**Remote-controlled tracked forestry mulcher**

**Who needs it**
- Contractors and fire services who open and maintain firebreaks on slopes where a driver should not sit on the machine.

**Work**
- 27.5 kW diesel; nominal cutting width 1.4 m.
- Mulch woody stems up to 100 mm, and standing growth from 1.3 m down.
- Push a stem over before cutting it: 5 kN.
- Follow uneven ground without steering the head by hand.
- Push loose soil and brash when reversing, down to 100 mm below ground.
- Carry other attachments up to 600 kg.

**Ground**
- Travel at 7 km/h; climb and hold 25°.
- Mean ground pressure below 40 kPa.
- Clear 170 mm stumps under the belly.

**Transport and size**
- Must fit a trailer deck 3.6 m long and 1.85 m wide.
- At most 2,250 kg.
- At most 1.45 m high at work, to pass under branches.

**Control and safety**
- Radio control from 150 m.
- A stop button on the machine, or loss of radio, stops travel, cutter drive and engine.
- Guards over moving drive parts to ISO 13857.
- No sparks from the exhaust; engine covered against falling branches.

**Duty**
- Four hours at two-thirds load on one tank.
- Full load at 40 °C in dust and flying chaff.
- Daily checks and cutter changes in the field with hand tools.

**Making and cost**
- 60 machines a year.
- Factory cost aim: €26,000.
- The maker is a steel fabricator. There is no budget for casting patterns, moulds or press tools.

---

**What the slope and the stem ask**

I take 2,000 kg as the design mass. A 25° climb needs 2,000 × 9.81 × sin 25° = 8.3 kN, plus about 1.8 kN of rolling drag: 10.1 kN. The head and arms weigh about 630 kg and put an estimated 6.8 kNm on the lift pivot. The push load is 5 kN on a bar about 1 m above ground.

**Carrier and head: what wins**

| Choice | Kept | Why the other loses |
|---|---|---|
| Track width | 250, with 1,235 on the ground: 19.6 kN / 0.62 m² = 32 kPa | 200 gives 45 kPa at the 2,250 kg limit |
| Track gauge | Fixed, 1,170 | Widening frames add sliding beams, cylinders and a valve section, against the cost aim |
| Drum drive | Hydraulic motor behind the drum, with a belt | A shaft from the engine must bend through 59° of lift and 40° of pitch. A 200 long motor on the drum's end reaches 935 from the centreline; the belt cover's bolts reach 843 |
| Cutters | Fixed teeth | Hinged hammers swing back from a thick stem, and their pins wear |

The engine sits towards the rear, with the pumps ahead of it and the cooler at the tail, away from the drum. With the arms level, the head and arms tip the machine about the idlers with 4.9 kNm. The other 1,370 kg balance that with their centre only 0.36 m behind the idler axis, and engine, drives and cooler all lie much further back.

**Sharing 27.5 kW**

The drum's rated 100 Nm at 2,070 rpm is 21.7 kW, so with hydraulic losses it takes nearly the whole engine. When engine speed sags by 200 rpm, the control board destrokes the travel pumps first, then the drum's pump.

| Axis | Needs | Has |
|---|---|---|
| Each sprocket | 10.1 kN / 2 × 0.16 m = 0.81 kNm | 1.2 kNm rated, 1.83 peak |
| Lift, two 63/35 cylinders | 6.8 kNm with the drum head, about 8 with a 600 kg attachment | 13.9 kNm at 180 bar on the shortest lever, 179 mm |
| Pitch, one 50/28 | 5 kN × 0.83 m = 4.2 kNm | 6.5 kNm at 180 bar |
| Flap, one 32/18 | about 30 Nm of weight | 340 Nm |
| Rear blade, two 40/22 | set by the soil | 3.4 kNm |
| Drum | set by the stem | 100 Nm rated, 175 peak |
| Fan | set by cooling airflow | 6 Nm rated, 11 peak |

**A drum that bites evenly**

Twenty-eight teeth, 46 wide at 50 pitch, lie in two mirrored helices. Mirrored teeth strike together, so an even cut loads both bearings alike. The tips run on a 370 circle at 40 m/s. At 1 km/h each tooth takes 8 mm per turn; limiters 30 below the tips keep any bite under about 30 mm. One M16 screw holds each tooth.

The stubs are bolted on after the drum is welded, so no weld pulls a bearing journal; only the small balance weights are welded later, on the tube. Two 22210 spherical roller bearings sit almost in line with the side plates. The right one locates; the left floats 3 mm each way.

**Pushing and floating**

The push bar's 50 × 50 × 4 crossbar spans 1,400 between legs. A central 5 kN gives 1.75 kNm, and 1.75 kNm × 31 mm / 237,000 mm⁴ is about 230 MPa at its corner. That calls for S355.

For ground following, the lift cylinders' rod sides open to a 1 L accumulator. At 65 bar it bears 5.4 of the 6.8 kNm and leaves about 1.1 kN on the skids. The two float springs add only a few per cent.

Each lift cylinder pulls 43 kN at 200 bar. With the load spread over the eye, its 25 mm pin sees about 430 MPa in bending. S355 would yield, so the pins are turned from 42CrMo4 bar, bought quenched and tempered.

**Track tension in reverse**

At peak torque one track pulls 1,830 / 0.16 = 11.4 kN, so its idler takes 22.9 kN. The recoil spring is preloaded to 24 kN, only 5% more. That rests on an assumed drive efficiency of 0.9 and leaves out the slack run's tension, so it isn't shown that the spring stays shut. With both worked out, it may need more preload, or the travel circuit a lower relief setting. Each of the idler's two 30205 bearings carries 11.4 kN, against a static rating of 37 kN.

**Sixty a year without patterns**

| Pieces | Material | Process and what it asks |
|---|---|---|
| Tub sides, decks, track frames, lift arms, head sides, blade | S355, mostly 8 to 20 | Laser, some folded, MAG welded |
| Crossbeams, push-bar legs, crossmember | S355 sections | Sawn; sleeves where bolts cross the push-bar legs |
| Tub floor, tanks, hood, canopy, control box, guards, flap | S235, mostly 2 to 6 | Laser and brake; open bends |
| Hoop | S235 box 60 × 50 × 4 | Bent twice |
| Head roof, counter cutters, sprockets, skid soles | Wear steel 450 HB | Laser; the folded 6 mm roof has 20 mm inside radii |
| Rollers / axles, stubs, bearing housings | 42CrMo4 / C45 | Turned from bar, which saves patterns |
| Pivot shafts / bushes | Hardened steel / phosphor bronze | Turned; seats bored or reamed in line after welding |
| Tooth holders / teeth | S355, 40 thick / 42CrMo4 | Plasma and mill / milled |
| Pump plate | S355 | Laser and mill; spigot and bore in one set-up |
| Door mesh / seals / driver board | Stainless 304 / foam / FR4 | Laser / laser / etched and varnished |

Engine, pumps, travel drives, tracks, tensioners, cylinders, bearings, cooler, valve block and radio are bought.

**Chaff, heat and sparks**

A reversing fan blows chaff off the mesh door. The silencer arrests sparks, and a 3 mm steel canopy covers the engine.

**Hoses and wires across moving joints**

The drum's two hoses and drain leave the tub in a sleeved bow that unrolls as the arms drop. They meet quick couplings on the right arm, then loop slack over the pitch joint. The flap's hoses couple on the left arm, so the head comes off without opening a circuit.

The 12 V board switches coils on their low side; the supply to travel and drum coils is switched too. The stop button or lost radio drops a safety relay: pumps centre, brakes close and the engine stops.

**Building and servicing it**

1. Weld the chassis; fit tanks, lift arms and blade. The lift shaft enters through the track frame, so this comes before the idlers, whose tensioners would block it.
2. Fit idlers, rollers, drives and tracks.
3. Lower in the engine with its pumps, then cooling, controls, hood and canopy.
4. Build the head aside, with the drum entering from below, and pin it on.

Two nose bolts free the hood. Belly plates open the tub, and two draw bolts tension the belt.

**Check against the brief**

| Target | Verdict |
|---|---|
| 27.5 kW; 1.4 m nominal | Met; 1,396 over the outer teeth |
| 100 mm stems | To be tested |
| Growth from 1.3 m | Met: tips reach 1.5 m at full lift and pitch |
| 5 kN push | Met for crossbar and pitch cylinder with the float off; in float the push lifts the head (5 kN × 0.78 m = 3.9 kNm, against the 1.4 left). The board can't foresee a push, so the driver shuts the float valve first, with a switch on the radio's hand unit; the full 6.8 kNm then holds the head down. Legs and welds to be tested |
| Ground following | To be tested |
| 100 mm below ground | Met: 130; the blade is only 890 wide |
| 600 kg attachment | Lift force met: about 8 kNm with the arms, if its centre lies 400 ahead of the tool plate. It must bring its own lug for the pitch cylinder; stability and structure to be tested |
| 7 km/h | Met: 7.9 |
| 25° | Pull met; brake hold, tipping and engine oil supply to be tested |
| 40 kPa; 170 mm | Met: 32 kPa; 194 under the belly bolts |
| Trailer deck | Met: 3.26 × 1.65 m with the head raised; 3.61 m long with it level |
| 2,250 kg | Not shown: the 2,000 kg design mass is assumed. The pieces, fuel and oil have to be added up before release; to be weighed |
| 1.45 m high at work | Met with the head on the ground: 1.29 m. Missed with it raised: the push bar stands at about 1.86 m with the arms at 31°, and at about 2.16 m at their full 53°. A folding bar would add hinges and locks, so a question to the buyer: may the limit apply only with the head down, for passing under branches? |
| 150 m radio | Receiver rated 200 m; to be tested under the steel canopy |
| Stop functions | Provided; to be tested. The drum has no brake and runs down, within reach of whoever pressed the button. Its centred pump must brake it against the motor's relief valves; stopping time and belt grip to be tested |
| ISO 13857 | Fan met: 8 mm slots, blades 47 behind the guard's outer face. Belt cover met: the drum shaft's end cap is 17 behind the outer face, where 7 mm slots need 20, and its bolt is nearer, so the slots keep clear of both. Everything that turns is at least 23 from an opening |
| Sparks; falling branches | Arrester and canopy fitted; branch impact to be tested |
| Four hours | About 4.6 h: 25 L usable × 840 g/L / (18.3 kW × 250 g/kWh); to be tested |
| 40 °C in chaff | To be tested |
| Field service | Provided by hand-tool access; to be tested. Only oil holds up the 630 kg of head and arms, so before anyone changes cutters, the head is set down on two steel trestles from the tool kit, on level ground, one under each skid sole. They are 250 high, where the head still lies level with the arms at 18°, and 400 long like the sole's flat, so that the head can't tip if the pitch cylinder leaks. On feet of 400 × 250 they press 6.2 kN / 0.2 m² = 31 kPa, no more than the tracks. The trestles aren't in the model yet; they must be drawn and their strength worked out first. The cooler door opens only 41° before it meets the blade's lever, but lifts off there |
| 60 a year, no patterns | Met by the processes chosen |
| €26,000 | Not costed; fixed gauge, cut plate, turned housings and catalogue drives serve it. Bought parts, steel and shop hours have to be priced before release |

One more point is open: a stem passing between the spikes meets the open flap before the crossbar, unless the head is pitched about 6° forward. Either the push bar must reach further ahead, or the driver's instructions must call for that pitch before each push.

The model below has no folding bar. Should the buyer hold to 1.45 m with the head raised, the bar's hinges and locks, and how far the arms may then rise, have to be worked out. I won't release the model until the buyer has agreed to the height.

design.py (build123d, millimetres) builds the pieces and their assembly, and ends with product, the parts list, where each made piece names the folder of its shop programs. Its other words: bodies: what moves as one, the first standing still; joins: how the copies of a body hold; joints: a tree, each at 0 in the pose drawn; stops: copies that meet at the end of a range; loops: pins that close a linkage; couples: gears, screws, belts and cables; springs: their two ends; cables: drawn only; order: each copy with the way it comes from, and how far; show: about six seconds of the product at work; digs: goes into the ground; yearly: how many are made in a year; spec: the ratings, loads, sizes and flows of such a product; drives: what moves each axis; tools: tool points with their payload. Part 1 of 5:

FILE: design.py
"""Remote-controlled tracked forestry mulcher: a 27.5 kW diesel-hydraulic carrier with a 1.4 m fixed-tooth drum.

x is forward and z up; the right side is -y, and x = 0 lies at the middle track roller.
Arms and head are drawn level, as they work, and are placed raised by LIFT_ANGLE.
"""

from contextlib import contextmanager
from math import acos, atan2, cos, degrees, dist, hypot, pi, radians, sin, sqrt, tan

from build123d import *


# ---------------------------------------------------------------- sizes

# Undercarriage; y sizes count from the track's middle, outward
TRACK_Y, TRACK_WIDTH, TRACK_LINKS = 585, 250, 53
CARCASS, LUG_HEIGHT, GUIDE_HEIGHT = 30, 30, 22
SPROCKET, SPROCKET_R, SPROCKET_TEETH = (-620, 322), 140, 14
IDLER, IDLER_R = (775, 190), 130
ROLLER_PITCH, ROLLER_Z, ROLLER_R = 230, 125, 65
ROLLERS = [(k * ROLLER_PITCH, ROLLER_Z) for k in range(-2, 3)]
TOP_ROLLER, TOP_ROLLER_R = (-200, 420), 50
TRACK_WHEELS = [(SPROCKET, SPROCKET_R), (ROLLERS[0], ROLLER_R), (IDLER, IDLER_R), (TOP_ROLLER, TOP_ROLLER_R)]
FRAME_HALF, OUTER_T, INNER_T, FRAME_TOP = 100, 8, 12, 298
ROLLER_SEAT, IDLER_SEAT, FORK_HALF, FORK_H = 46, 24, 78, 61  # bearing shoulders; the fork has 4 and 3 of play in its guides
CONE, WHEEL_END, COLLAR_D = (1.3, 16.3), 29, 35  # from a wheel's shoulder, with 0.1 of end play in all
AXLE_D, SETTING_RING = 31, 1  # a ring between each cone and the axle's shoulder sets that play
SHIM = 2  # at each end of what goes between welded plates
JOURNAL_R, BEARING_BORE_R = 25.01 / 2, 51.98 / 2  # seats of a 30205, k5 and N7
TENSIONER_X, TENSIONER_TILT, THRUST_T = (-585, -165), 5, 20  # from the idler's axle, along the resultant of the track's two runs
RECOIL_R, RECOIL_PITCH, ADJUSTER_L = 40, 22, 46  # the grease cylinder lies in the spring, and its ram stands out
TIE_X, TIE_Z = (-665, -435), 111  # plates above and below each travel motor
ACCESS_Z, ACCESS = 240, {"Rear access cover": (-107, 196), "Front access cover": (388, 250)}  # middle, screw pitch
LASHING_EYES = [((-400, 185), 50), ((640, 185), 125)]  # place, direction
HUB_FACE, HUB_PCD, DRIVE_PCD, DRUM_D = 80, 140, 200, 219

# Tub
TUB_IN, TUB_OUT, FLOOR_Z, FLOOR_T, DECK_Z, DECK_T = 222, 230, 210, 6, 470, 10
BEAM, BEAM_X = 80, (-110, 330)
GUSSET_X, BELLY_X, BELLY_SCREWS = (-330, 190), (-340, 110), (240, 300)
WINDOW, HOSE_WINDOWS = (136, 94), [(108, 378), (495, 478)]
MOUNT_X, MOUNT_Y, MOUNT_Z, MOUNT_H, BEARER_T = (-430, -115), 178, 380, 40, 12
PUMP_MOUNT = (240, 348)
MOUNTS = [*((x, MOUNT_Z) for x in MOUNT_X), PUMP_MOUNT]  # the three pairs take 36, 33 and 31% of the power pack
TANK_HALF, TANK_T = 205, 3
FUEL_TANK = [(-803, 213), (-525, 213), (-525, 447), (-803, 447)]  # inside, 27 L
OIL_TANK = [(673, 213), (920, 213), (920, 472), (870, 615), (673, 615)]  # inside, 39 L
FUEL_BOSSES, OIL_BOSSES = [(-770, 400), (-550, 400)], [(890, 330), (860, 400)]
FUEL_PORTS, OIL_PORTS = [(-553, 150), (-553, -150)], [(800, 110), (712, 0), (790, -110)]
SUCTION_PORTS, SIGHT_GLASS = [(y, 270) for y in (0, 80, 160)], (720, 560)  # each pump has a flooded port of its own
DRAINS, PLUG_BOSS_L = {"Fuel": (-740, 0), "Oil": (740, -80)}, 7
ACCUMULATOR, ACCUMULATOR_FEET = (552, 325), 70
NECK_LEAN, NECK_LENGTH = 40, 170  # fuel filler
SHELF_X, SHELF_Z, SHELF_SCREWS = (304, 637), 612, [(335, 582), (612, 582)]
BATTERY_X, STRAP_Y, VALVE_X, VALVE_FEET = 405, 186, 580, (80, 290)

# Engine bay
CRANK_Z, BELL_X, BELL_PCD, BELL_PILOT, FLYWHEEL_PILOT = 480, 10, 333.4, 314.3, 215.9  # SAE 5 housing and SAE 6.5 flywheel
PLATE_D, PLATE_X, PUMP_PAD_D, PILOT_PLAY = 368, (3, 23), 190, 0.05  # pump plate
THROTTLE, THROTTLE_Y = (-345, 655), 195  # on the injection pump
SAE_B, SAE_A = (101.6, 146), (82.55, 106.4)  # pilot and bolt pitch of the pump and motor flanges
PUMP_X = (22, 340, 520, 620)  # faces of travel, rotor and service pumps
MANIFOLD_X, MANIFOLD_Y, MANIFOLD_Z, MANIFOLD_PITCH = -280, 175, 790, 90
MUFFLER, SHIELD_R, SHIELD_SCREWS = (-205, 975), 90, [(-430, 940), (-150, 940)]
GUARD_Y, GUARD_SCREWS, GUARD_FEET = 305, [(-385, 790), (-105, 790), (-105, 735)], [(-380, 283), (-60, 283)]
OIL_FILTER = (-290, 545)
CAGE, CAGE_X, CAGE_FEET = [(265, 840), (195, 910)], (-583, -475), [(-513, 293), (-488, 293)]  # inside
COOLER_X, COOLER_HALF, COOLER_TOP, CORE = (-842, -690), 270, 1025, (-235, 235, 540, 960)
COOLER_SCREWS, COOLER_FEET = [(-765, z) for z in (560, 760, 940)], [(-815, 295), (-720, 295)]
SHROUD_X, SHROUD_FEET = (-688, -585), [(-665, 316), (-608, 316)]
SHROUD = [(287, 473), (287, 950), (205, 1037), (-205, 1037), (-287, 950), (-287, 473)]  # inside
FAN_Z, FAN_PCD, FAN_THROAT, SHROUD_FLOOR, COOLANT_HOLE, TUNNEL_D = 760, 110, 410, 528, (170, 990), 42
FAN_X, FAN_REACH = SHROUD_X[1] - 6, 64  # the motor's flange, and from there to the middle of the blades
SCREEN = [(-847, 1018), (-896, 1083), (-1121, 1083), (-1176, 1020), (-984, 482), (-847, 482)]  # inside
SCREEN_RIVETS = [(-1010, 1066), (-1128, 940), (-1040, 690), (-915, 503), (-872, 790), (-872, 990)]
HINGE_Z, LATCH_Z, HINGE_X, LEAF_SCREWS = (917, 692, 525), (880, 560), (-857, -820), (-20, 0, 20)
DOOR_SCREWS = {-1: [z + dz for z in HINGE_Z for dz in LEAF_SCREWS], 1: LATCH_Z}  # heights on the right and the left
BROW_RIVETS = [(y, 0) for y in (-180, 0, 180)]
KNUCKLE, LATCH_PIVOT, DOOR_SWING = (sum(HINGE_X) / 2, -8), (-795, 12), 41.2  # the door meets the blade's lever, and lifts off its pins there

# Control box and hood
BOX_X, BOX_Z = (-10, 208), 770
BOX = [(288, 772), (288, 944), (240, 983), (-240, 983), (-288, 944), (-288, 772)]  # inside
STAND_SCREWS = [(42, 255), (88, 255)]
LID_HALF, LID_RIM, LID_T, LID_Z, GASKET_T = 239, 22, 3, 987, 3  # the lid squeezes its gasket to 2
FILTER_SCREWS = [(45, 735), (85, 735)]
BEACON, STOP_BUTTON, CAMERA, ANTENNA, DISPLAY, ISOLATOR = (140, 95), (140, -15), (55, 170), (40, -150), (72, 880), (72, 880)
BOARD_AT, BOARD_SIZE, BOARD_Z = (100, -100), (130, 220), 784
BOARD_HOLES = [(x, y) for x in (-60, 60) for y in (-105, 0, 105)]
SOCKETS = {"J1": (-48, 82), "J2": (47, -70), "J3": (47, 10), "J4": (47, 75), "J5": (-48, 32), "J6": (-48, -32), "J7": (-48, -72)}
MODULES = {"Radio receiver": (156, 145), "Safety relay": (99, 145), "Fuse box": (42, 145)}
MODULE_PITCH, CABLE_GLANDS = 116, [(42, 45), (99, 45), (156, 45)]
HOOD_REAR, HOOD_FRONT, HOOD_CREASE, HOOD_NOSE_Y = (212.7, 150, 985), (838, 160, 789), (212.7, 300, 860), 234
NOSE_LEAN, NOSE_DEPTH, HOOD_T, HOOD_PINS, HOOD_PIN_D, HOOD_PIN_L = 19, 206, 2, [(-120, 955), (120, 955)], 8, 22
HOOD_HEM, HOSE_NOTCH = (612, 625), [(725, 615), (712, 690), (655, 700), (490, 620)]  # lower edge, front and rear
NOSE_SCREWS = [(-185, -192), (185, -192)]  # across, and up the nose from its top edge
GRILLE_RIVETS = [(-130, -22), (130, -22), (-208, -90), (208, -90), (-140, -150), (140, -150)]

# Hoop and canopy
HOOP_X, HOOP_Y, HOOP_TOP, HOOP_R, FOOT_T = 180, 375, 1235, 170, 10
HOOP_FEET = [(x, y) for x in (128, 232) for y in (355, 395)]
LAMP_HALF, LAMP_Z = 170, 1160
POST_X, POST_Y, POST_FEET = -465, 355, [(-520, 355), (-410, 355)]
CANOPY_X, CANOPY_HALF, CANOPY_TOP, SKIRT = (-950, 420), 430, 1288, 44
RAIL_Z, BRACE_Z, BRACE_ANGLE, CRUSH_D, POST_TOP = 852, 1062, 38, 22, HOOP_TOP - 8
CLAMP_PITCH, CLAMP_Z, CLAMP_T = (86, 112), 861, 10

# Pivots: a hardened shaft through bronze bushes in a welded sleeve and in the arms; all seats are bored or reamed in line after welding
SHAFT_D, SLEEVE_D, SLEEVE_WALL, BOSS_D, BOSS_L, PIN_D = 40, 70, 12.5, 70, 50, 25
ARM_Y, BLADE_ARM_Y, SET_SCREW_Y, NIPPLE_Y = 300, 380.5, 185, 18
BUSH_D, BUSH_PRESS, BUSH_PLAY = 48, 0.08, 0.2

# Lift arms, from the lift pivot
LIFT_PIVOT, LIFT_ANGLE, LIFT_RANGE = (462, 255), 31, (-37, 22)
LIFT_BASE, LIFT_PIN, LIFT_Y, SPRING_Y = (329, 475), (458, 112), 348, 428  # the base is on the chassis
SPRING_END = (645, 415)
PITCH_PIVOT, PITCH_BASE, CROSSMEMBER, PITCH_RANGE = (810, -57), (690, 243), (710, 13), (-20, 20)
COUPLING_X, COUPLINGS = 530, [(352, 270), (408, 270), (380, 200)]
ROTOR_AT = (1280, -47)

# Rear blade
BLADE_PIVOT, BLADE_BASE, BLADE_PIN, BLADE_Y, BLADE_RANGE = (-880, 330), (-325, 620), (-905, 570), 410, (0, 75)  # its edge goes 130 below the tracks
BLADE_FOOT = (BLADE_BASE[0] - 45, BLADE_BASE[0] + 70)  # of the cylinders' posts, on the deck
BLADE, BLADE_HALF = [(-1365, 386), (-1295, 342), (-1200, 305), (-1075, 290), (-985, 325)], 445  # upper face

# Head, from the rotor's axis
HEAD_IN, SIDE_T, COVER_Y = 725, 10, 835
HEAD_OUT = HEAD_IN + SIDE_T
ROOF, ROOF_T = [(-222, -110), (-222, 92), (-92, 222), (133, 222)], 6  # inside
BACK_X, BACK_TOP, BAY_Y, PAD_Y, PAD_BOLTS = -380, 234, -400, 160, (50, 115, 180)
BULKHEAD_PLAY = 1  # between the legs of the folded back
PITCH_PIN = (-116, 305)
TIP_R, TUBE_D, TUBE_HALF, TEETH, TOOTH_PITCH, TOOTH_BOLT_R = 185, 194, 708, 28, 50, 135
TOOTH_STEP, HOLDER_T, HOLDER_GRIP, HOLDER_BORE = 5 * 360 / (TEETH / 2), 40, 38, 26
BEARING_Y, BEARING_B, BEARING_FLOAT, HOUSING_PCD, HOUSING_NOSE = 713, 23, 3, 150, 698  # the left bearing floats each way
GREASE_Y, GREASE_POINT = 741, (-330, -25)  # way into the right bearing, and its nipple in the motor's bay
DISC_Y, STUB_SEAT, STUB_FLANGE, STUB_PILOT, STUB_PCD = (648, 668), 666, (128, 16), 60, 100
MOTOR, MOTOR_PULLEY_R, ROTOR_PULLEY_R, BELT_Y = (-300, 130), 73, 93, 788  # pitch diameters 140 and 180
SLIDE_BOLTS = [(x, MOTOR[1] + dz) for x in (-349, -285) for dz in (-108, 108)]
SLOT_WASHER_T = 5
SLIDE_BACK, DRAW_LUG_X, DRAW_Z = -390, (-424, -412), (95, 165)  # two draw bolts pull the slide back
SLIDE_T, MOTOR_FLANGE_T, TAKE_UP, LET_OFF = 15, 13, 14, 22  # the motor slides back to tension the belt and forward to change it
COVER = [(-26, 276), (-424, 276, 110), (-424, -5, 20), (-367, -60, 20), (-249, -60, 16), (-113, -132, 20), (188, -132, 110), (188, 110)]
COVER_SCREWS = [(-263, 258), (-53, 258), (71, 178), (166, -2), (-50, -113), (-281, -40), (-402, 21), (-404, 137)]
COVER_SLOTS = [(-327, -167, 203), (-327, -145, 182), (-327, -124, 161), (-143, 93, 50), (-128, -50, 13), (50, 93, 13), (-113, -50, -13), (50, 93, -13), (-100, 93, -50)]  # clear of the drum shaft's end cap
SOLE = [(-352, -80), (-310, -154), (-226, -200), (176, -200), (245, -168), (310, -52)]  # upper face
SKID_BOLTS = [(-279, -114), (-279, -142), (-250, -160), (-176, -172), (-78, -176), (120, -168), (223, -78), (223, -106)]
RIB_START, RIB_ANGLE, RIB_LENGTH = (-26, 278), 37.8, 455
FLAP_PIVOT, FLAP_BASE, FLAP_LEVER, FLAP_Y, FLAP_RANGE = (166, 251), (-130, 290), (-20, 48), -560, (-36, 24)
FLAP_TUBE_D, FLAP_TUBE_WALL, FLAP_SLOPE, FLANGE_PITCH = 42.4, 6, 22, 60
FLAP_PIN_D, FLAP_PIN_Z, FLAP_BUSH, FLAP_GREASE_Z = 30, (-59, 12), (35, 50), -36
CURTAIN, STRANDS, STRAND_PITCH, CURTAIN_LUG = (-250, -98), 36, 39.35, 6
FRONT_FOOT, REAR_FOOT, REAR_TOP = (29, 334), (-246, 329), (139, 843)
LEG, LEG_Y, LEG_ANGLE, LEG_LENGTH, SPIKES, SPIKE_PITCH = 50, 700, 58.5, 550, 5, 230

# Materials and finishes
S235, S355, WEAR, CRMO, C45 = "mild steel S235", "structural steel S355", "wear steel 450 HB", "alloy steel 42CrMo4", "steel C45"
BLACK, YELLOW, RED, GREY = "#1b1d20 paint", "#f4ab12 paint", "#c8401e paint", "#3a3d42 paint"
ZINC, RUBBER, PLASTIC = "zinc steel", "#2c2d31 rubber", "black plastic"
CLEAR = {5: 5.5, 6: 6.6, 8: 9, 10: 11, 12: 13.5, 14: 15.5, 16: 17.5}
PITCH = {3: 0.5, 5: 0.8, 6: 1, 8: 1.25, 10: 1.5, 12: 1.75, 14: 2, 16: 2, 22: 1.5, 24: 1.5, 36: 2, 40: 1.5}
HEXAGON = {5: (8, 3.5, 4.7), 6: (10, 4, 5.2), 8: (13, 5.3, 6.8), 10: (16, 6.4, 8.4), 12: (18, 7.5, 10.8), 14: (21, 8.8, 12.8), 16: (24, 10, 14.8)}  # flats, head, nut

# ---------------------------------------------------------------- sketches and features

X, Y, Z = Vector(1, 0, 0), Vector(0, 1, 0), Vector(0, 0, 1)
SIDES, THROUGH, CUT = (-1, 1), 3000, Mode.SUBTRACT
PLANES = {"x": (Plane.YZ, 1), "y": (Plane.XZ, -1), "z": (Plane.XY, 1)}  # sketches read (y, z), (x, z) and (x, y)
NOSE = Plane((HOOD_FRONT[0], 0, HOOD_FRONT[2]), x_dir=Y, z_dir=(cos(radians(NOSE_LEAN)), 0, sin(radians(NOSE_LEAN))))


def polar(r, angle, centre=(0, 0)):
    return centre[0] + r * cos(radians(angle)), centre[1] + r * sin(radians(angle))


def heading(a, b):
    return degrees(atan2(b[1] - a[1], b[0] - a[0]))


def bolt_circle(pcd, count, start=0, centre=(0, 0)):
    return [polar(pcd / 2, start + k * 360 / count, centre) for k in range(count)]


def four(pitch, centre=(0, 0)):
    return [(centre[0] + i * pitch[0] / 2, centre[1] + j * pitch[1] / 2) for i in SIDES for j in SIDES]


def rect(u0, u1, v0, v1, r=0):
    return [(u0, v0, r), (u1, v0, r), (u1, v1, r), (u0, v1, r)]


def both_halves(corners):
    """An outline that is symmetric about its second axis."""
    return [*corners, *((-c[0], *c[1:]) for c in reversed(corners))]


def nose_x(z, behind=0):
    """Where the plane of the hood's nose lies at height z."""
    return HOOD_FRONT[0] + (HOOD_FRONT[2] - z) * tan(radians(NOSE_LEAN)) - behind / cos(radians(NOSE_LEAN))


def outline(corners):
    """A sketch through corners (u, v) or (u, v, radius)."""
    with BuildSketch() as sketch:
        Polygon(*[c[:2] for c in corners], align=None)
        for r in sorted({c[2] for c in corners if len(c) > 2 and c[2]}):
            fillet([v for v in sketch.vertices() if any(c[2:] == (r,) and dist(c[:2], (v.X, v.Y)) < 1e-4 for c in corners)], r)
    return sketch.sketch


def band(path, t, r):
    """Corners of a bent strip that lies to the left of path; r is the inner radius, unless a corner gives its own."""
    near, far = [], []
    for k, p in enumerate(path):
        come = heading(*path[max(k - 1, 0):][:2])
        turn = (heading(*path[min(k, len(path) - 2):][:2]) - come + 180) % 360 - 180
        own = p[2] if len(p) > 2 else r + t * (turn > 0)
        radii = (own, own - t if turn > 0 else own + t) if 0 < k < len(path) - 1 else (0, 0)
        near.append((*p[:2], radii[0]))
        far.append((*polar(t / cos(radians(turn / 2)), come + turn / 2 + 90, p), radii[1]))
    return near + far[::-1]


def runs(wheels):
    """For wheels in anticlockwise order: the outward direction of the straight run that leaves each."""
    return [heading(a, b) - degrees(acos((ra - rb) / dist(a, b))) for (a, ra), (b, rb) in zip(wheels, wheels[1:] + wheels[:1])]


def loop(wheels, off):
    """The area that a belt round the wheels encloses, grown by off."""
    ways = runs(wheels)
    with BuildSketch() as sketch:
        with BuildLine():
            for k, (centre, r) in enumerate(wheels):
                come, wrap = ways[k - 1], (ways[k] - ways[k - 1]) % 360
                Line(polar(wheels[k - 1][1] + off, come, wheels[k - 1][0]), polar(r + off, come, centre))
                ThreePointArc(*(polar(r + off, come + f * wrap, centre) for f in (0, 0.5, 1)))
        make_face()
    return sketch.sketch


def pad(axis, shape, a=-THROUGH, b=THROUGH, mode=Mode.ADD):
    """Extrudes a sketch or a list of corners from a to b along an axis, or along a plane's normal."""
    plane, sign = PLANES[axis] if isinstance(axis, str) else (axis, 1)
    sketch = outline(shape) if isinstance(shape, list) else shape
    extrude(plane.offset(sign * min(a, b)) * sketch, abs(b - a), dir=plane.z_dir * sign, mode=mode)


def cut(axis, shape, a=-THROUGH, b=THROUGH):
    pad(axis, shape, a, b, CUT)


def block(x, y, z, r=0):
    pad("z", rect(*x, *y, r), *z)


def rods(axis, centres, d, a, b, mode=Mode.ADD):
    pad(axis, pattern(centres, d), a, b, mode)


def holes(axis, centres, d, a=-THROUGH, b=THROUGH):
    rods(axis, centres, d, a, b, CUT)


def pattern(centres, size):
    """Circles of that diameter, or rectangles of that size."""
    with BuildSketch() as sketch:
        with Locations(*centres):
            Rectangle(*size) if isinstance(size, tuple) else Circle(size / 2)
    return sketch.sketch


def slots(lines, width):
    with BuildSketch() as sketch:
        for a, b in lines:
            with Locations(((a[0] + b[0]) / 2, (a[1] + b[1]) / 2)):
                SlotCenterToCenter(dist(a, b), width, rotation=heading(a, b))
    return sketch.sketch


def hexagon(flats):
    return bolt_circle(flats / cos(radians(30)), 6)


def box_section(w, h, wall):
    with BuildSketch() as sketch:
        RectangleRounded(w, h, 2 * wall)
        RectangleRounded(w - 2 * wall, h - 2 * wall, wall, mode=CUT)
    return sketch.sketch


def spin(profile, at=Location()):
    """Revolves (radius, z) corners about the z axis of at."""
    revolve(at * (Plane.XZ * outline(profile)), Axis.Z.located(at))


def ring(outer, inner, a, b):
    spin(rect(inner / 2, outer / 2, a, b))


def both_ends(profile):
    return [*profile, *((r, -z) for r, z in reversed(profile))]


def fold(facets, creases, t, r):
    """A sheet folded inward from the outer facets' corners; creases are pairs of facets that share an edge."""
    facets = [[Vector(p) for p in f] for f in facets]
    faces = [Face(Wire.make_polygon(f)) for f in facets]
    middle = sum((f.center() for f in faces), Vector()) / len(faces)
    normals = [f.normal_at() * (1 if f.normal_at().dot(f.center() - middle) > 0 else -1) for f in faces]
    panels, bends = [Solid.extrude(f, -n * t) for f, n in zip(faces, normals)], []
    for i, j, relief in creases:
        a, b = [p for p in facets[i] if any((p - q).length < 1e-6 for q in facets[j])]
        angle, along = normals[i].get_angle(normals[j]), normals[i].cross(normals[j]).normalized()
        a, b = sorted((a, b), key=along.dot)
        setback = (r + t) * tan(radians(angle / 2))
        for k, inward in ((j, along.cross(normals[j])), (i, normals[i].cross(along))):
            panels[k] = panels[k].split(Plane(a + inward * setback, z_dir=inward))
        p, q = a + inward * setback + along * relief, b + inward * setback - along * relief
        section = Face(Wire.make_polygon([p, q, q - normals[i] * t, p - normals[i] * t]))
        bends.append(Solid.revolve(section, angle, Axis(p - normals[i] * (r + t), along)))
    add(panels + bends)


# ---------------------------------------------------------------- parts list

PIECES = {}


def listed(entry):
    def note(function):
        PIECES[function.__name__[5:].replace("_", " ").capitalize()] = entry if "bought" in entry else {"folder": function.__name__[5:], **entry}
        return function
    return note


def made(material, finish, **more):
    return listed({"material": material, "finish": finish, **more})


def bought(name, finish, grams, threads=(), **more):
    return listed({"bought": name, "finish": finish, "grams": grams, **({"threads": list(threads)} if threads else {}), **more})


def threads(d, mouths, way, depth, male=False):
    return [{"male": male, "d": d, "pitch": PITCH[d], "from": list(p), "to": list(Vector(p) + way * depth)} for p in mouths]


def tap(listed_threads):
    """Cuts a bought unit's tapped holes."""
    ends = [(t["d"], Vector(t["from"]), Vector(t["to"])) for t in listed_threads if not t["male"]]
    add([Solid.make_cylinder(d / 2, (b - a).length, Plane(a, z_dir=b - a)) for d, a, b in ends], mode=CUT)


def at_x(x, points):
    return [(x, y, z) for y, z in points]


def at_y(y, points):
    return [(x, y, z) for x, z in points]


def at_z(z, points, side=1):
    return [(x, side * y, z) for x, y in points]


# ---------------------------------------------------------------- tub


@made(S235, BLACK)
def make_tub_floor():
    knee, top = (nose_x(495, HOOD_T + FLOOR_T), 495), (nose_x(628, HOOD_T + FLOOR_T), 628)
    with BuildPart() as part:
        pad("y", band([top, knee, (knee[0], FLOOR_Z), (-820, FLOOR_Z), (-820, DECK_Z - DECK_T)], FLOOR_T, 8), -TUB_IN, TUB_IN)
        for x in BELLY_X:  # service openings
            cut("z", rect(x - 100, x + 100, -130, 130, 20))
            holes("z", four(BELLY_SCREWS, (x, 0)), CLEAR[8])
        holes(NOSE, NOSE_SCREWS, CLEAR[8], -20, 0)
        holes("z", DRAINS.values(), 56)
    return part.part


@made(S355, BLACK)
def make_tub_side():
    deck, front = DECK_Z - DECK_T, nose_x(495, HOOD_T)
    with BuildPart() as part:
        pad("y", [(-832, 198), (front, 198), (front, 495), (nose_x(600, 3), 600), (300, 600, 10), (275, deck), (-832, deck), (-832, 405, 10), (-935, 378, 44), (-935, 282, 44)], -4, 4)
        for x in BEAM_X:
            cut("y", rect(x - BEAM / 2 - 0.3, x + BEAM / 2 + 0.3, 190, FLOOR_Z + BEAM))
        holes("y", [LIFT_PIVOT, BLADE_PIVOT], SLEEVE_D + 0.4)
        holes("y", FUEL_BOSSES + OIL_BOSSES, CLEAR[10])
        holes("y", SHELF_SCREWS, 8)
        holes("y", bolt_circle(ACCUMULATOR_FEET, 2, 0, ACCUMULATOR), CLEAR[8])
        holes("y", [SIGHT_GLASS], 36)
        for centre in HOSE_WINDOWS:
            cut("y", hose_window(0, centre))
    return part.part


def hose_window(grown, centre=(0, 0)):
    (x, z), a, b = centre, WINDOW[0] / 2 + grown, WINDOW[1] / 2 + grown
    return rect(x - a, x + a, z - b, z + b, 30 + grown)


@bought("clip-on edge protector for 8 mm plate, 410 long", RUBBER, 45, material="rubber EPDM")
def make_edge_protector():
    with BuildPart() as part:
        pad("y", hose_window(0), -4, 4)
        for s in SIDES:
            pad("y", hose_window(3 + 2 * s), s * 4, s * 6.5)
        cut("y", hose_window(-3))
    return part.part


@made(S355, BLACK)
def make_crossbeam():
    half = TRACK_Y - FRAME_HALF - INNER_T
    with BuildPart() as part:
        pad("y", box_section(BEAM, BEAM, 6), -half, half)
    return part.part


@made(S355, BLACK)
def make_deck():
    with BuildPart() as part:
        pad("z", [(-842, TUB_IN), (270, TUB_IN), (270, 452, 20), (-400, 452, 20), (-560, 390, 20), (-700, 340, 20), (-842, 320, 10)], -DECK_T / 2, DECK_T / 2)
        holes("z", HOOP_FEET + POST_FEET, 10)
        holes("z", COOLER_FEET + SHROUD_FEET + CAGE_FEET + GUARD_FEET + STAND_SCREWS, 8)
    return part.part


@made(S355, BLACK)
def make_deck_gusset():
    top = DECK_Z - DECK_T
    with BuildPart() as part:
        pad("x", [(TUB_OUT, top), (445, top), (445, top - 15), (TUB_OUT + 15, top - 105), (TUB_OUT, top - 105)], -4, 4)
    return part.part


@made(S355, BLACK)
def make_engine_bracket():  # angle 80 x 80 x 10
    with BuildPart() as part:
        pad("x", [(0, 0), (80, 0), (80, 10), (10, 10), (10, 80), (0, 80)], -38, 38)
        holes("z", [(0, TUB_IN - MOUNT_Y)], 10)
    return part.part


@made(S235, BLACK)
def make_belly_plate():
    with BuildPart() as part:
        block((-138, 138), (-168, 168), (-5, 0), 18)
        holes("z", four(BELLY_SCREWS), CLEAR[8])
        holes("z", [(0, 0)], 20)
    return part.part


def sleeve_half(arm_y):
    return arm_y - BOSS_L / 2 - 1


def shaft_half(arm_y):
    return arm_y + BOSS_L / 2 + 1


def bushed_tube(d, wall, half, seat, length):
    """A tube with a seat for a bush in each end, 1 deeper than the bush is long."""
    bore, floor = d / 2 - wall, half - length - 1
    spin(both_ends([(bore, floor - 0.6 * (seat / 2 - bore)), (seat / 2, floor), (seat / 2, half), (d / 2, half)]))


def sleeve(arm_y):
    """The tube's raw bore is 2.5 clear of the shaft, which lies in a bush at each end."""
    with BuildPart() as part:
        bushed_tube(SLEEVE_D, SLEEVE_WALL, sleeve_half(arm_y), BUSH_D, BOSS_L)
        holes("x", [(0, SET_SCREW_Y)], 12, 0, SLEEVE_D)
    return part.part


def shaft(arm_y):
    half = shaft_half(arm_y)
    with BuildPart() as part:
        spin(both_ends([(0, half - 28), (6, half - 28), (6, half), (SHAFT_D / 2 - 1, half), (SHAFT_D / 2, half - 1)]))
    return part.part


@made(S355, BLACK)
def make_arm_sleeve():
    return sleeve(ARM_Y)


@made(S355, BLACK)
def make_blade_sleeve():
    return sleeve(BLADE_ARM_Y)


@made("hardened shaft steel", "chrome")
def make_arm_shaft():
    return shaft(ARM_Y)


@made("hardened shaft steel", "chrome")
def make_blade_shaft():
    return shaft(BLADE_ARM_Y)


def cheek(pin, foot, t):
    """A lug round a cylinder's pin that stands on foot = (x0, x1, z)."""
    x, z = pin
    with BuildPart() as part:
        pad("y", [(foot[0], foot[2]), (foot[1], foot[2]), (x + 28, z + 29, 26), (x - 28, z + 29, 26)], -t / 2, t / 2)
        holes("y", [pin], PIN_D)
    return part.part


@made(S355, BLACK)
def make_lift_post():  # its tail is welded under the deck, which takes the cylinder's pull in line
    (x, z), back, tail, deck = LIFT_BASE, BEAM_X[1] - BEAM / 2, GUSSET_X[1] + 4, DECK_Z - DECK_T
    with BuildPart() as part:
        pad("y", [(back + BEAM - 2, FLOOR_Z + BEAM), (x + 28, z + 29, 26), (x - 28, z + 29, 26), (back - 15, deck), (tail, deck), (tail, deck - 36),
                  (back - 15, FLOOR_Z + 10), (back, FLOOR_Z + 10), (back, FLOOR_Z + BEAM, 12)], -10, 10)
        holes("y", [LIFT_BASE], PIN_D)
        holes("y", [(HOOP_FEET[-1][0], deck)], 20)  # clears the hoop's bolt
    return part.part


@made(S355, BLACK)
def make_blade_post():
    return cheek(BLADE_BASE, (*BLADE_FOOT, DECK_Z), 15)


@made(S355, BLACK)
def make_deck_rib():  # one under each blade post leads the cylinder's moment into the rear crossbeam
    heel, toe, deck = GUSSET_X[0] + 4, TOP_ROLLER[0] + 25, DECK_Z - DECK_T
    back, front, beam = BEAM_X[0] - BEAM / 2, BEAM_X[0] + BEAM / 2 - 12, FLOOR_Z + BEAM
    with BuildPart() as part:
        pad("y", [(heel, deck), (heel, deck - 45), (back - 15, FLOOR_Z + 12), (back, FLOOR_Z + 12), (back, beam, 12), (front, beam), (front, beam + 15), (toe, deck)], -4, 4)
        holes("y", [TOP_ROLLER], 40)  # way for the top roller's inner bolt and its socket
    return part.part


# ---------------------------------------------------------------- undercarriage


def frame_side(t):
    """What the two side plates of a track frame share."""
    pad("y", [(-490, 110), (-495, 155, 20), (-428, 235), (-428, 425), (-280, 385, 10), (-225, 450, 25), (-172, 450, 25), (-65, FRAME_TOP, 10),
              (800, FRAME_TOP), (845, 255), (845, 150), (800, 110)], -t / 2, t / 2)
    rods("y", ROLLERS, 64, -t / 2, t / 2)
    holes("y", [*ROLLERS, TOP_ROLLER], CLEAR[12])
    holes("y", [IDLER], 32)


@made(S355, BLACK)
def make_outer_frame_plate():
    with BuildPart() as part:
        frame_side(OUTER_T)
        for x, pitch in ACCESS.values():
            cut("y", rect(x - pitch / 2 + 16, x + pitch / 2 - 16, ACCESS_Z - 34, ACCESS_Z + 39, 20))
            holes("y", bolt_circle(pitch, 2, 0, (x, ACCESS_Z)), 8)
    return part.part


@made(S355, BLACK)
def make_inner_frame_plate():
    x, z = SPROCKET
    with BuildPart() as part:
        pad("y", [(x - 126, z - 126, 120), (-540, z - 126), (-440, 165), (-400, 250), (-400, 417), (-425, z + 126, 10), (x - 126, z + 126, 120)], -INNER_T / 2, INNER_T / 2)
        frame_side(INNER_T)
        holes("y", [SPROCKET], 170.5)
        holes("y", bolt_circle(DRIVE_PCD, 6, 0, SPROCKET), 12)
        holes("y", [LIFT_PIVOT], 50)  # the lift shaft goes in here
    return part.part


@made(S355, BLACK)
def make_drive_tie():  # two of these box the travel drive's seat to the tub
    frame = TRACK_Y - FRAME_HALF - INNER_T
    with BuildPart() as part:
        block(TIE_X, (TUB_OUT, frame), (-4, 4))
        holes("z", [(sum(TIE_X) / 2, (TUB_OUT + frame) / 2)], 120)  # mud falls through
    return part.part


@made(S355, BLACK)
def make_frame_top():
    with BuildPart() as part:
        block((-65, 635), (-FRAME_HALF, FRAME_HALF), (FRAME_TOP - 6, FRAME_TOP))
    return part.part


@made(S355, BLACK)
def make_frame_bulkhead():
    with BuildPart() as part:
        block((-426, -418), (-FRAME_HALF, FRAME_HALF), (235, 418))
    return part.part


@made(S355, BLACK)
def make_tensioner_seat():
    with BuildPart() as part:
        block((TENSIONER_X[0] - THRUST_T, TENSIONER_X[0]), (-FRAME_HALF, FRAME_HALF), (-45, 45))
        holes("x", [(0, 0)], CLEAR[16])
    return part.part


@made(S355, BLACK)
def make_fork_guide():  # channel 80 x 40 x 8
    with BuildPart() as part:
        pad("x", both_halves([(40, 0), (40, 40), (32, 40), (32, 8)]), 530, 715)
    return part.part


@made(S355, BLACK)
def make_fork_leg():
    x, z = IDLER
    tail, half = x + TENSIONER_X[1] - 35, FORK_H / 2
    with BuildPart() as part:
        pad("y", [(tail, z - half, 5), (x + 32, z - half, 25), (x + 32, z + half, 25), (tail, z + half, 5)], -6, 6)
        holes("y", [IDLER], CLEAR[12])
    return part.part


@made(S355, BLACK)
def make_fork_back():  # square to the tensioner
    z = (TENSIONER_X[1] + THRUST_T / 2) * tan(radians(TENSIONER_TILT))
    with BuildPart() as part:
        pad("x", both_halves([(36, -64, 12), (48, z - 27, 8), (FORK_HALF, z - 27), (FORK_HALF, z + 27), (48, z + 27, 8), (36, 56, 12)]), TENSIONER_X[1], TENSIONER_X[1] + THRUST_T)
        holes("x", [(0, 0)], CLEAR[16])
    return part.part


TENSIONER_L = TENSIONER_X[1] - TENSIONER_X[0]
TENSIONER_THREADS = threads(16, [(0, 0, 0)], Z, 32) + threads(16, [(0, 0, TENSIONER_L)], -Z, 32)


@bought("track tensioner: caged spring 20 x 80, 16 coils, 24 kN preload, 25 mm recoil, with grease adjuster", BLACK, 11000, TENSIONER_THREADS)
def make_tensioner():  # in reverse the idler takes twice the track's pull, 22.9 kN at the peak
    r, cage = RECOIL_R, TENSIONER_L - ADJUSTER_L
    coils = [p for z in range(22, cage - 14 - RECOIL_PITCH, RECOIL_PITCH) for p in ((26, z), (r - 1, z + 4), (r - 1, z + 13), (26, z + 17))]
    with BuildPart() as part:
        spin([(0, 0), (r, 0), (r, 14), *coils, (r, cage - 14), (r, cage), (26, cage), (26, cage + 6), (18, cage + 6), (18, TENSIONER_L), (0, TENSIONER_L)])
        tap(TENSIONER_THREADS)
    return part.part


def access_cover(pitch):
    with BuildPart() as part:
        pad("y", rect(-pitch / 2 - 16, pitch / 2 + 16, -44, 44, 42), -1, 1)
        holes("y", bolt_circle(pitch, 2), CLEAR[8])
    return part.part


@made(S235, BLACK)
def make_rear_access_cover():
    return access_cover(ACCESS["Rear access cover"][1])


@made(S235, BLACK)
def make_front_access_cover():
    return access_cover(ACCESS["Front access cover"][1])


@bought("weld-on lashing ring, 2 t", BLACK, 450, material=S355)
def make_lashing_eye():
    with BuildPart() as part:
        pad("z", slots([((22, 0), (58, 0))], 54), 1, 11)
        cut("z", slots([((22, 0), (58, 0))], 30))
        block((-30, 22), (-29, 29), (0, 14), 5)
    return part.part


def wheel_bore(seat):
    """Half the bore for two 30205 bearings, back to back, and their seals; it is filled with grease."""
    return [(21, seat), (BEARING_BORE_R, seat), (BEARING_BORE_R, seat + WHEEL_END - 1), (27, seat + WHEEL_END)]


def roller(r):
    waist = r - GUIDE_HEIGHT - 2
    with BuildPart() as part:
        spin(both_ends([*wheel_bore(ROLLER_SEAT), (r - 3, ROLLER_SEAT + WHEEL_END), (r, ROLLER_SEAT + WHEEL_END - 3), (r, 35), (waist, 35)]))
    return part.part


@made(CRMO, BLACK)
def make_roller():
    return roller(ROLLER_R)


@made(CRMO, BLACK)
def make_top_roller():
    return roller(TOP_ROLLER_R)


def axle(seat, plate):
    """It ends 0.2 inside its collars, so that the end bolts clamp collars, cones and setting rings to its shoulders."""
    half, shoulder, end = plate - SHIM - 0.2, seat + CONE[0] - SETTING_RING, seat + CONE[1]
    with BuildPart() as part:
        spin(both_ends([(0, half - 26), (6, half - 26), (6, half), (11.45, half), (12.45, half - 1), (12.45, end), (JOURNAL_R, end - 1), (JOURNAL_R, shoulder), (AXLE_D / 2, shoulder)]))
    return part.part


@made(C45, "blackened steel")
def make_roller_axle():
    return axle(ROLLER_SEAT, FRAME_HALF)


@made(C45, "blackened steel")
def make_idler_axle():
    return axle(IDLER_SEAT, FORK_HALF)


WHEEL_BEARING = "tapered roller bearing 30205, 25 x 52 x 16.25, C 32 kN, C0 37 kN"


@bought(WHEEL_BEARING, "steel", 100)
def make_wheel_bearing_inner():
    with BuildPart() as part:
        ring(40, 25, *CONE)
    return part.part


@bought(WHEEL_BEARING, "steel", 50)
def make_wheel_bearing_outer():
    with BuildPart() as part:
        ring(52, 40.1, 0, 13)
    return part.part


# Each wheel is gauged with its own bearings, whose widths scatter by 0.3, and its rings are picked for 0.05 to 0.15 of end play.
@bought("hardened shim ring 25 x 31, picked from 0.9 to 1.5 thick in steps of 0.1", "steel", 2)
def make_setting_ring():
    with BuildPart() as part:
        ring(AXLE_D, 25.3, CONE[0] - SETTING_RING, CONE[0])
    return part.part


@made(C45, "chrome")
def make_wheel_collar():  # it takes side thrust from the cone to the frame, and the seal runs on it
    length, r = FRAME_HALF - SHIM - ROLLER_SEAT - CONE[1], COLLAR_D / 2
    with BuildPart() as part:
        spin([(13, 0), (r - 1, 0), (r, 1), (r, length - 1), (r - 1, length), (13, length), (12.5, length - 0.5), (12.5, 0.5)])
    return part.part


@bought("cassette shaft seal for mud, 35 x 52 x 10 NBR", RUBBER, 40, material="rubber NBR")
def make_wheel_seal():
    with BuildPart() as part:
        ring(52, COLLAR_D, 0, 10)
    return part.part


@bought("slotted steel shims 35 x 35, 0.5 thick, four or as many as fill the gap", ZINC, 14)
def make_shim_pack():
    with BuildPart() as part:
        pad("z", pattern([(0, 0)], (COLLAR_D, COLLAR_D)), 0, SHIM)
        cut("z", slots([((0, 0), (COLLAR_D, 0))], 13))
    return part.part


@made(S355, BLACK)
def make_idler_hub():
    with BuildPart() as part:
        spin(both_ends([*wheel_bore(IDLER_SEAT), (38, IDLER_SEAT + WHEEL_END), (39, IDLER_SEAT + WHEEL_END - 1)]))
    return part.part


@made(S355, BLACK)
def make_idler_disc():
    with BuildPart() as part:
        ring(2 * IDLER_R, 78.4, -10, 10)
        holes("z", bolt_circle(165, 6), 44)
    return part.part


@made(WEAR, BLACK)
def make_sprocket():
    with BuildPart() as part:
        ring(2 * SPROCKET_R, DRUM_D + 0.4, -10, 10)
        with BuildSketch(Plane.XY.offset(-10)):
            with PolarLocations(SPROCKET_R, SPROCKET_TEETH):
                add(outline([(-4, -17), (18, -9, 5), (18, 9, 5), (-4, 17)]))
        extrude(amount=20)
    return part.part


@made(S355, BLACK)
def make_sprocket_drum():
    with BuildPart() as part:
        ring(DRUM_D, DRUM_D - 12, -20, HUB_FACE)
    return part.part


@made(S355, GREY)
def make_sprocket_disc():
    with BuildPart() as part:
        ring(DRUM_D + 3, 93.3, HUB_FACE, HUB_FACE + 12)
        holes("z", bolt_circle(HUB_PCD, 5), CLEAR[14])
    return part.part


TRAVEL_DRIVE = "travel drive: 20 cc axial piston motor, 320 bar, 20:1 planetary gearbox, spring-applied brake, taper bearings and face seal"
HUB_THREADS = threads(14, at_z(HUB_FACE, bolt_circle(HUB_PCD, 5)), -Z, 22)


@bought(TRAVEL_DRIVE, BLACK, 26000)
def make_travel_drive_case():
    with BuildPart() as part:
        spin([(0, -290), (70, -290), (85, -275), (85, -FRAME_HALF), (114, -FRAME_HALF), (114, 18 - FRAME_HALF), (84, 18 - FRAME_HALF), (84, 30), (60, 55), (30.05, 55), (30.05, -40), (0, -40)])
        holes("z", bolt_circle(DRIVE_PCD, 6), CLEAR[12])
    return part.part


@bought(TRAVEL_DRIVE, "#e8c31c paint", 6000, HUB_THREADS)
def make_travel_drive_hub():  # five M14 on 140 round a pilot of 93
    with BuildPart() as part:
        spin([(0, -39.9), (30, -39.9), (30, 56), (86, 56), (86, HUB_FACE), (46.5, HUB_FACE), (46.5, HUB_FACE + 18), (42, HUB_FACE + 22), (0, HUB_FACE + 22)])
        tap(HUB_THREADS)
    return part.part


def track_stations(phase):
    """A place on the track's inner face for each link, z outward; the pitch is even along the cords, 20 further out."""
    ways, stretches = runs(TRACK_WHEELS), []
    for k, (centre, r) in enumerate(TRACK_WHEELS):
        following, following_r = TRACK_WHEELS[(k + 1) % len(TRACK_WHEELS)]
        arc = radians((ways[k] - ways[k - 1]) % 360) * (r + 20)
        stretches.append((centre, r, ways[k - 1], arc, dist(polar(r, ways[k], centre), polar(following_r, ways[k], following))))
    length, first = sum(s[3] + s[4] for s in stretches), radians((180 - ways[-1]) % 360) * (SPROCKET_R + 20)
    for link in range(TRACK_LINKS):
        s = (first + (link + phase) * length / TRACK_LINKS) % length
        for centre, r, come, arc, straight in stretches:
            if s <= arc + straight:
                out = come + degrees(min(s, arc) / (r + 20))
                x, z = polar(max(s - arc, 0), out + 90, polar(r, out, centre))
                yield Pos(x, 0, z) * Rot(0, 90 - out, 0)
                break
            s -= arc + straight


def track_lug(side):
    edge = TRACK_WIDTH / 2 - 1
    rows = [(-6, 16, LUG_HEIGHT), (58, -8, LUG_HEIGHT), (edge - 12, -17, LUG_HEIGHT), (edge, -19, 12)]  # y, lead, height
    with BuildPart() as part:
        loft([Plane.XZ.offset(-side * y) * outline([(x - 20, CARCASS - 9), (x + 20, CARCASS - 9), (x + 8, CARCASS + h), (x - 8, CARCASS + h)]) for y, x, h in rows], ruled=True)
    return part.part


def track_guide(side):
    with BuildPart() as part:
        pad("y", both_halves([(14, 5), (7, -GUIDE_HEIGHT)]), side * 14, side * 32)
    return part.part


@bought("rubber track 250 x 72 x 53, high chevron lugs, steel cords and cores", RUBBER, 72000, material="rubber NR")
def make_track():
    edge = TRACK_WIDTH / 2
    with BuildPart() as part:
        pad("y", loop(TRACK_WHEELS, CARCASS), -edge, edge)
        cut("y", loop(TRACK_WHEELS, 0))
        for s in SIDES:
            cut("y", loop(TRACK_WHEELS, 14), s * 80, s * edge)
        with Locations(*track_stations(0)):  # pockets for the sprocket's teeth, between the cores
            Box(36, 24, 40, mode=CUT)
        rows = [(track_lug(s), 0.5 + s / 4) for s in SIDES] + [(track_guide(s), 0.5) for s in SIDES]
        add([station * lug for lug, phase in rows for station in track_stations(phase)], clean=False)
        cut("z", rect(SPROCKET[0], IDLER[0] + IDLER_R, -edge, edge), -5, 0)  # the lugs flatten under the end wheels
    return part.part


# ---------------------------------------------------------------- tanks


def tank_wall(path, ports, d, rear_ports=()):
    with BuildPart() as part:
        pad("y", band(path, TANK_T, 4), -TANK_HALF, TANK_HALF)
        holes("z", ports, d)
        if rear_ports:
            holes("x", rear_ports, 38)
    return part.part


def tank_end(inside, glass=()):
    """It closes the walls' ends, with half their thickness left for the corner weld."""
    with BuildPart() as part:
        with BuildSketch(Plane.XZ):
            add(outline([(*c, 4) for c in inside]))
            offset(amount=TANK_T / 2)
        extrude(amount=TANK_T / 2, both=True)
        if glass:
            holes("y", glass, 24)
    return part.part


@made(S235, BLACK)
def make_fuel_tank_shell():
    a, b, c, d = FUEL_TANK
    return tank_wall([(b[0], b[1] + 30), b, a, (d[0], d[1] - 30)], [DRAINS["Fuel"]], 24)


@made(S235, BLACK)
def make_fuel_tank_top():
    a, b, c, d = FUEL_TANK
    return tank_wall([(d[0], d[1] - 30), d, c, (b[0], b[1] + 30)], FUEL_PORTS, 38)


@made(S235, BLACK)
def make_fuel_tank_end():
    return tank_end(FUEL_TANK)


@made(S235, BLACK)
def make_oil_tank_shell():
    a, b, c, d, e = OIL_TANK
    return tank_wall([(b[0], b[1] + 30), b, a, (e[0], e[1] - 30)], [DRAINS["Oil"]], 24, SUCTION_PORTS)


@made(S235, BLACK)
def make_oil_tank_top():
    a, b, c, d, e = OIL_TANK
    return tank_wall([(e[0], e[1] - 30), e, d, c, (b[0], b[1] + 30)], OIL_PORTS, 38)


@made(S235, BLACK)
def make_oil_tank_end():
    return tank_end(OIL_TANK, [SIGHT_GLASS])


@made(S235, BLACK)
def make_tank_boss():
    with BuildPart() as part:
        ring(30, 10, 0, TUB_IN - SHIM - TANK_HALF - TANK_T)
    return part.part


@made(S235, BLACK)
def make_tank_port():
    with BuildPart() as part:
        ring(48, 36, 0, 14)
    return part.part


@made(S235, BLACK)
def make_plug_boss():
    with BuildPart() as part:
        ring(36, 22, 0, PLUG_BOSS_L)
    return part.part


PLUG_THREAD, PLUG = threads(22, [(0, 0, 0)], -Z, 9, male=True), [(0, -9), (11, -9), (11, 0)]


@bought("magnetic drain plug DIN 908 M22 x 1.5 with sealing ring", ZINC, 40, PLUG_THREAD)
def make_drain_plug():
    with BuildPart() as part:
        spin([*PLUG, (13.5, 0), (13.5, 4), (0, 4)])
        cut("z", hexagon(10), -3, 4)
    return part.part


@bought("oil sight glass M22 x 1.5 with sealing ring", "aluminium", 15, PLUG_THREAD)
def make_sight_glass():
    with BuildPart() as part:
        spin([*PLUG, (0, 0)])
        pad("z", hexagon(27), 0, 4)
        holes("z", [(0, 0)], 17, 3, 4)
    return part.part


@made(S235, BLACK)
def make_filler_neck():
    rise = 30 * tan(radians(NECK_LEAN))
    with BuildPart() as part:
        ring(48, 42, -rise, NECK_LENGTH)
        cut("y", [(-30, -rise), (30, -rise), (30, rise)])
    return part.part


PORT_THREAD = threads(36, [(0, 0, 0)], -Z, 13, male=True)


@bought("filler cap with breather, M36 x 2", PLASTIC, 90, PORT_THREAD)
def make_filler_cap():
    with BuildPart() as part:
        spin([(0, -13), (18, -13), (18, 0), (27, 0), (27, 32, 6), (0, 32)])
    return part.part


@bought("tank suction pipe with strainer, return tail and 12 V level sender, M36 x 2", ZINC, 400, PORT_THREAD)
def make_suction_pipe():
    with BuildPart() as part:
        spin([(0, -235), (15, -235), (15, -160), (11, -160), (11, -13), (18, -13), (18, 0), (18, 50), (0, 50)])
        pad("z", hexagon(46), 0, 14)
    return part.part


@bought("screw-in suction strainer, 40 L/min, M36 x 2, with a tail for 25 mm bore hose", ZINC, 350, PORT_THREAD)
def make_suction_strainer():
    with BuildPart() as part:
        spin([(0, -220), (16, -220), (16, -13), (18, -13), (18, 0), (18, 14), (14, 14), (14, 50), (12, 50), (12, -218), (0, -218)])
        pad("z", hexagon(46), 0, 14)
        holes("z", [(0, 0)], 24, 0, 14)
    return part.part


@bought("oil level and temperature sender 12 V, with a dip pipe for the case drains, M36 x 2", ZINC, 450, PORT_THREAD)
def make_oil_sender():
    with BuildPart() as part:
        spin([(0, -280), (14, -280), (14, -13), (18, -13), (18, 50), (0, 50)])
        pad("z", hexagon(46), 0, 14)
    return part.part


@bought("tank-top return filter, 10 micron, 60 L/min, M36 x 2", GREY, 1200, PORT_THREAD)
def make_return_filter():
    with BuildPart() as part:
        spin([(0, -200), (14, -200), (14, -13), (18, -13), (18, 0), (42, 0), (42, 95, 10), (0, 95)])
    return part.part


# ---------------------------------------------------------------- engine and hydraulics

MOUNT_THREADS = threads(10, [(0, 0, 0)], -Z, 10, male=True) + threads(10, [(0, 0, MOUNT_H)], -Z, 16)


@bought("anti-vibration mount 60 x 40, M10 stud and tapped plate, fail-safe with interlocking plates", RUBBER, 300, MOUNT_THREADS)
def make_engine_mount():
    with BuildPart() as part:
        spin([(0, -10), (5, -10), (5, 0), (30, 0), (30, 4), (26, MOUNT_H / 2), (30, MOUNT_H - 4), (30, MOUNT_H), (0, MOUNT_H)])
        tap(MOUNT_THREADS)
    return part.part


CRANK = (0, CRANK_Z)

BELL_BOLTS, FLYWHEEL_BOLTS = bolt_circle(BELL_PCD, 8, 22.5, CRANK), bolt_circle(200, 4, 45, CRANK)
MANIFOLD_BOLTS = bolt_circle(MANIFOLD_PITCH, 2, 0, (MANIFOLD_X, MANIFOLD_Z))
THROTTLE_SCREWS = bolt_circle(92, 2, 0, THROTTLE)
ENGINE_THREADS = (threads(10, at_x(BELL_X, BELL_BOLTS), -X, 22) + threads(8, at_x(-30, FLYWHEEL_BOLTS), -X, 16) + threads(8, at_y(-GUARD_Y, GUARD_SCREWS), Y, 16)
                  + threads(8, at_y(-MANIFOLD_Y, MANIFOLD_BOLTS), Y, 18) + threads(8, at_y(MANIFOLD_Y, MANIFOLD_BOLTS), -Y, 18) + threads(6, at_y(THROTTLE_Y, THROTTLE_SCREWS), -Y, 14))


@bought("diesel engine, 3 cylinders, 1.6 L, 27.5 kW at 3000 rpm, SAE 5 housing, 12 V starter, 55 A alternator, closed belt cover, stop solenoid, speed pick-up and senders", "#26282c paint", 155000, ENGINE_THREADS)
def make_engine():
    with BuildPart() as part:
        block((-460, -160), (-105, 105), (305, 400), 25)  # sump
        pad("x", both_halves([(125, 400), (125, 560), (108, 600), (108, 820)]), -490, -60)  # block and head
        pad("x", both_halves([(78, 820), (70, 880, 22)]), -470, -85)  # rocker cover
        rods("z", [(-400, 0)], 46, 880, 902)
        rods("x", [CRANK], 356, -60, BELL_X)  # flywheel housing
        holes("x", [CRANK], BELL_PILOT, -22, BELL_X)
        holes("x", [CRANK], FLYWHEEL_PILOT, -30, -22)
        rods("z", [(-40, 0)], 18, CRANK_Z + 170, CRANK_Z + 200)  # speed pick-up over the ring gear
        pad("x", loop([(CRANK, 70), ((0, 690), 58), ((-190, 630), 50)], 0), -516, -490)  # cover over the front belt drive
        rods("x", [(-190, 630)], 125, -490, -360)  # alternator
        block((-485, -445), (-150, -100), (590, 650))
        rods("x", [(170, 590)], 88, -235, -55)  # starter
        rods("x", [(178, 650)], 48, -180, -70)
        block((-420, -270), (100, 195), (620, 725), 12)  # injection pump
        rods("z", [(x, 155) for x in (-385, -345, -305)], 18, 725, 748)
        rods("y", [OIL_FILTER], 76, 120, GUARD_Y + 10)
        for s in SIDES:
            pad("x", [(s * 100, 758), (s * MANIFOLD_Y, 758, 10), (s * MANIFOLD_Y, 818, 10), (s * 100, 818)], -430, -130)
        for x in MOUNT_X:
            block((x - 32, x + 32), (-210, 210), (MOUNT_Z + MOUNT_H, MOUNT_Z + MOUNT_H + 12), 15)
            holes("z", [(x, -MOUNT_Y), (x, MOUNT_Y)], CLEAR[10], MOUNT_Z, 440)
        rods("y", GUARD_SCREWS, 20, -GUARD_Y, -100)
        tap(ENGINE_THREADS)
    return part.part


@bought("proportional throttle actuator 12 V 3 A for the injection pump's governor, spring return to idle", GREY, 900)
def make_throttle_actuator():
    with BuildPart() as part:
        pad("y", slots([THROTTLE_SCREWS], 24), THROTTLE_Y, THROTTLE_Y + 6)
        pad("y", pattern([THROTTLE], (68, 56)), THROTTLE_Y, THROTTLE_Y + 58)
        holes("y", THROTTLE_SCREWS, CLEAR[6])
    return part.part


@bought("flywheel flange coupling SAE 6.5, 13-tooth spline", PLASTIC, 1500)
def make_pump_coupling():
    with BuildPart() as part:
        rods("x", [CRANK], FLYWHEEL_PILOT - PILOT_PLAY, -30, -22)
        rods("x", [CRANK], 80, -22, 6)
        holes("x", [CRANK], 22.2)
        holes("x", FLYWHEEL_BOLTS, CLEAR[8])
    return part.part


def flange_bolts(size, centre=CRANK, angle=0):
    return bolt_circle(size[1], 2, angle, centre)


@made(S355, BLACK)
def make_pump_plate():  # SAE 5 to SAE B; spigot, seat and bore are cut in one set-up
    (back, front), bore, spigot = PLATE_X, SAE_B[0] / 2, BELL_PILOT / 2 - PILOT_PLAY
    with BuildPart() as part:
        spin([(bore, back), (spigot - 1, back), (spigot, back + 1), (spigot, BELL_X), (PLATE_D / 2, BELL_X), (PLATE_D / 2, front), (PUMP_PAD_D / 2, front),
              (PUMP_PAD_D / 2, PUMP_X[0]), (bore + 1, PUMP_X[0]), (bore, PUMP_X[0] - 1)], Pos(0, *CRANK) * Rot(0, 90, 0))
        holes("x", BELL_BOLTS, CLEAR[10])
        holes("x", flange_bolts(SAE_B), 12)
    return part.part


def pump_flange(size, x):
    """Two-bolt flange, pilot and splined shaft at a pump's rear face."""
    pad("x", slots([flange_bolts(size)], 34), x, x + 14)
    rods("x", [CRANK], size[0] + 16, x, x + 14)
    rods("x", [CRANK], size[0] - PILOT_PLAY, x - 9, x)
    rods("x", [CRANK], 22, x - 46, x)
    holes("x", flange_bolts(size), CLEAR[12 if size == SAE_B else 10], x, x + 14)


def through_drive(size, x):
    pad("x", slots([flange_bolts(size)], 34), x - 22, x)
    holes("x", [CRANK], size[0], x - 10, x)
    holes("x", [CRANK], 22.2, x - 48, x)


BEARER_Z, BEARER_SCREWS = PUMP_MOUNT[1] + MOUNT_H, [(PUMP_MOUNT[0], s * 25) for s in SIDES]
TRAVEL_PUMP_THREADS = threads(12, at_x(PUMP_X[1], flange_bolts(SAE_B)), -X, 22) + threads(10, at_z(BEARER_Z + BEARER_T, BEARER_SCREWS), Z, 18)
ROTOR_PUMP_THREADS = threads(10, at_x(PUMP_X[2], flange_bolts(SAE_A)), -X, 22)


@bought("tandem closed-circuit piston pump 2 x 18 cc, 320 bar, with 6 cc charge pump, support pad, brake release valve and 12 V 1.2 A proportional coils, SAE B", GREY, 28000, TRAVEL_PUMP_THREADS)
def make_travel_pump():
    with BuildPart() as part:
        pad("x", rect(-57, 57, CRANK_Z - 80, CRANK_Z + 72, 18), PUMP_X[0] + 14, PUMP_X[1])
        for x in (110, 250):
            block((x - 35, x + 35), (-35, 35), (CRANK_Z + 72, CRANK_Z + 112), 5)
            rods("y", [(x, CRANK_Z + 93)], 34, -85, 85)
        pump_flange(SAE_B, PUMP_X[0])
        through_drive(SAE_B, PUMP_X[1])
        tap(TRAVEL_PUMP_THREADS)
    return part.part


@made(S355, BLACK)
def make_pump_bearer():  # it carries the pump stack at its centre of mass
    x = PUMP_MOUNT[0]
    with BuildPart() as part:
        block((x - 32, x + 32), (-210, 210), (BEARER_Z, BEARER_Z + BEARER_T), 15)
        holes("z", [(x, -MOUNT_Y), (x, MOUNT_Y), *BEARER_SCREWS], CLEAR[10])
    return part.part


@bought("closed-circuit piston pump 28 cc, 320 bar, with 6 cc charge pump and 12 V 1.2 A proportional coil, SAE B", GREY, 19000, ROTOR_PUMP_THREADS)
def make_rotor_pump():
    with BuildPart() as part:
        pad("x", rect(-57, 57, CRANK_Z - 80, CRANK_Z + 72, 18), PUMP_X[1] + 14, PUMP_X[2])
        block((400, 470), (-35, 35), (CRANK_Z + 72, CRANK_Z + 112), 5)
        rods("y", [(435, CRANK_Z + 93)], 34, 0, 85)
        pump_flange(SAE_B, PUMP_X[1])
        through_drive(SAE_A, PUMP_X[2])
        tap(ROTOR_PUMP_THREADS)
    return part.part
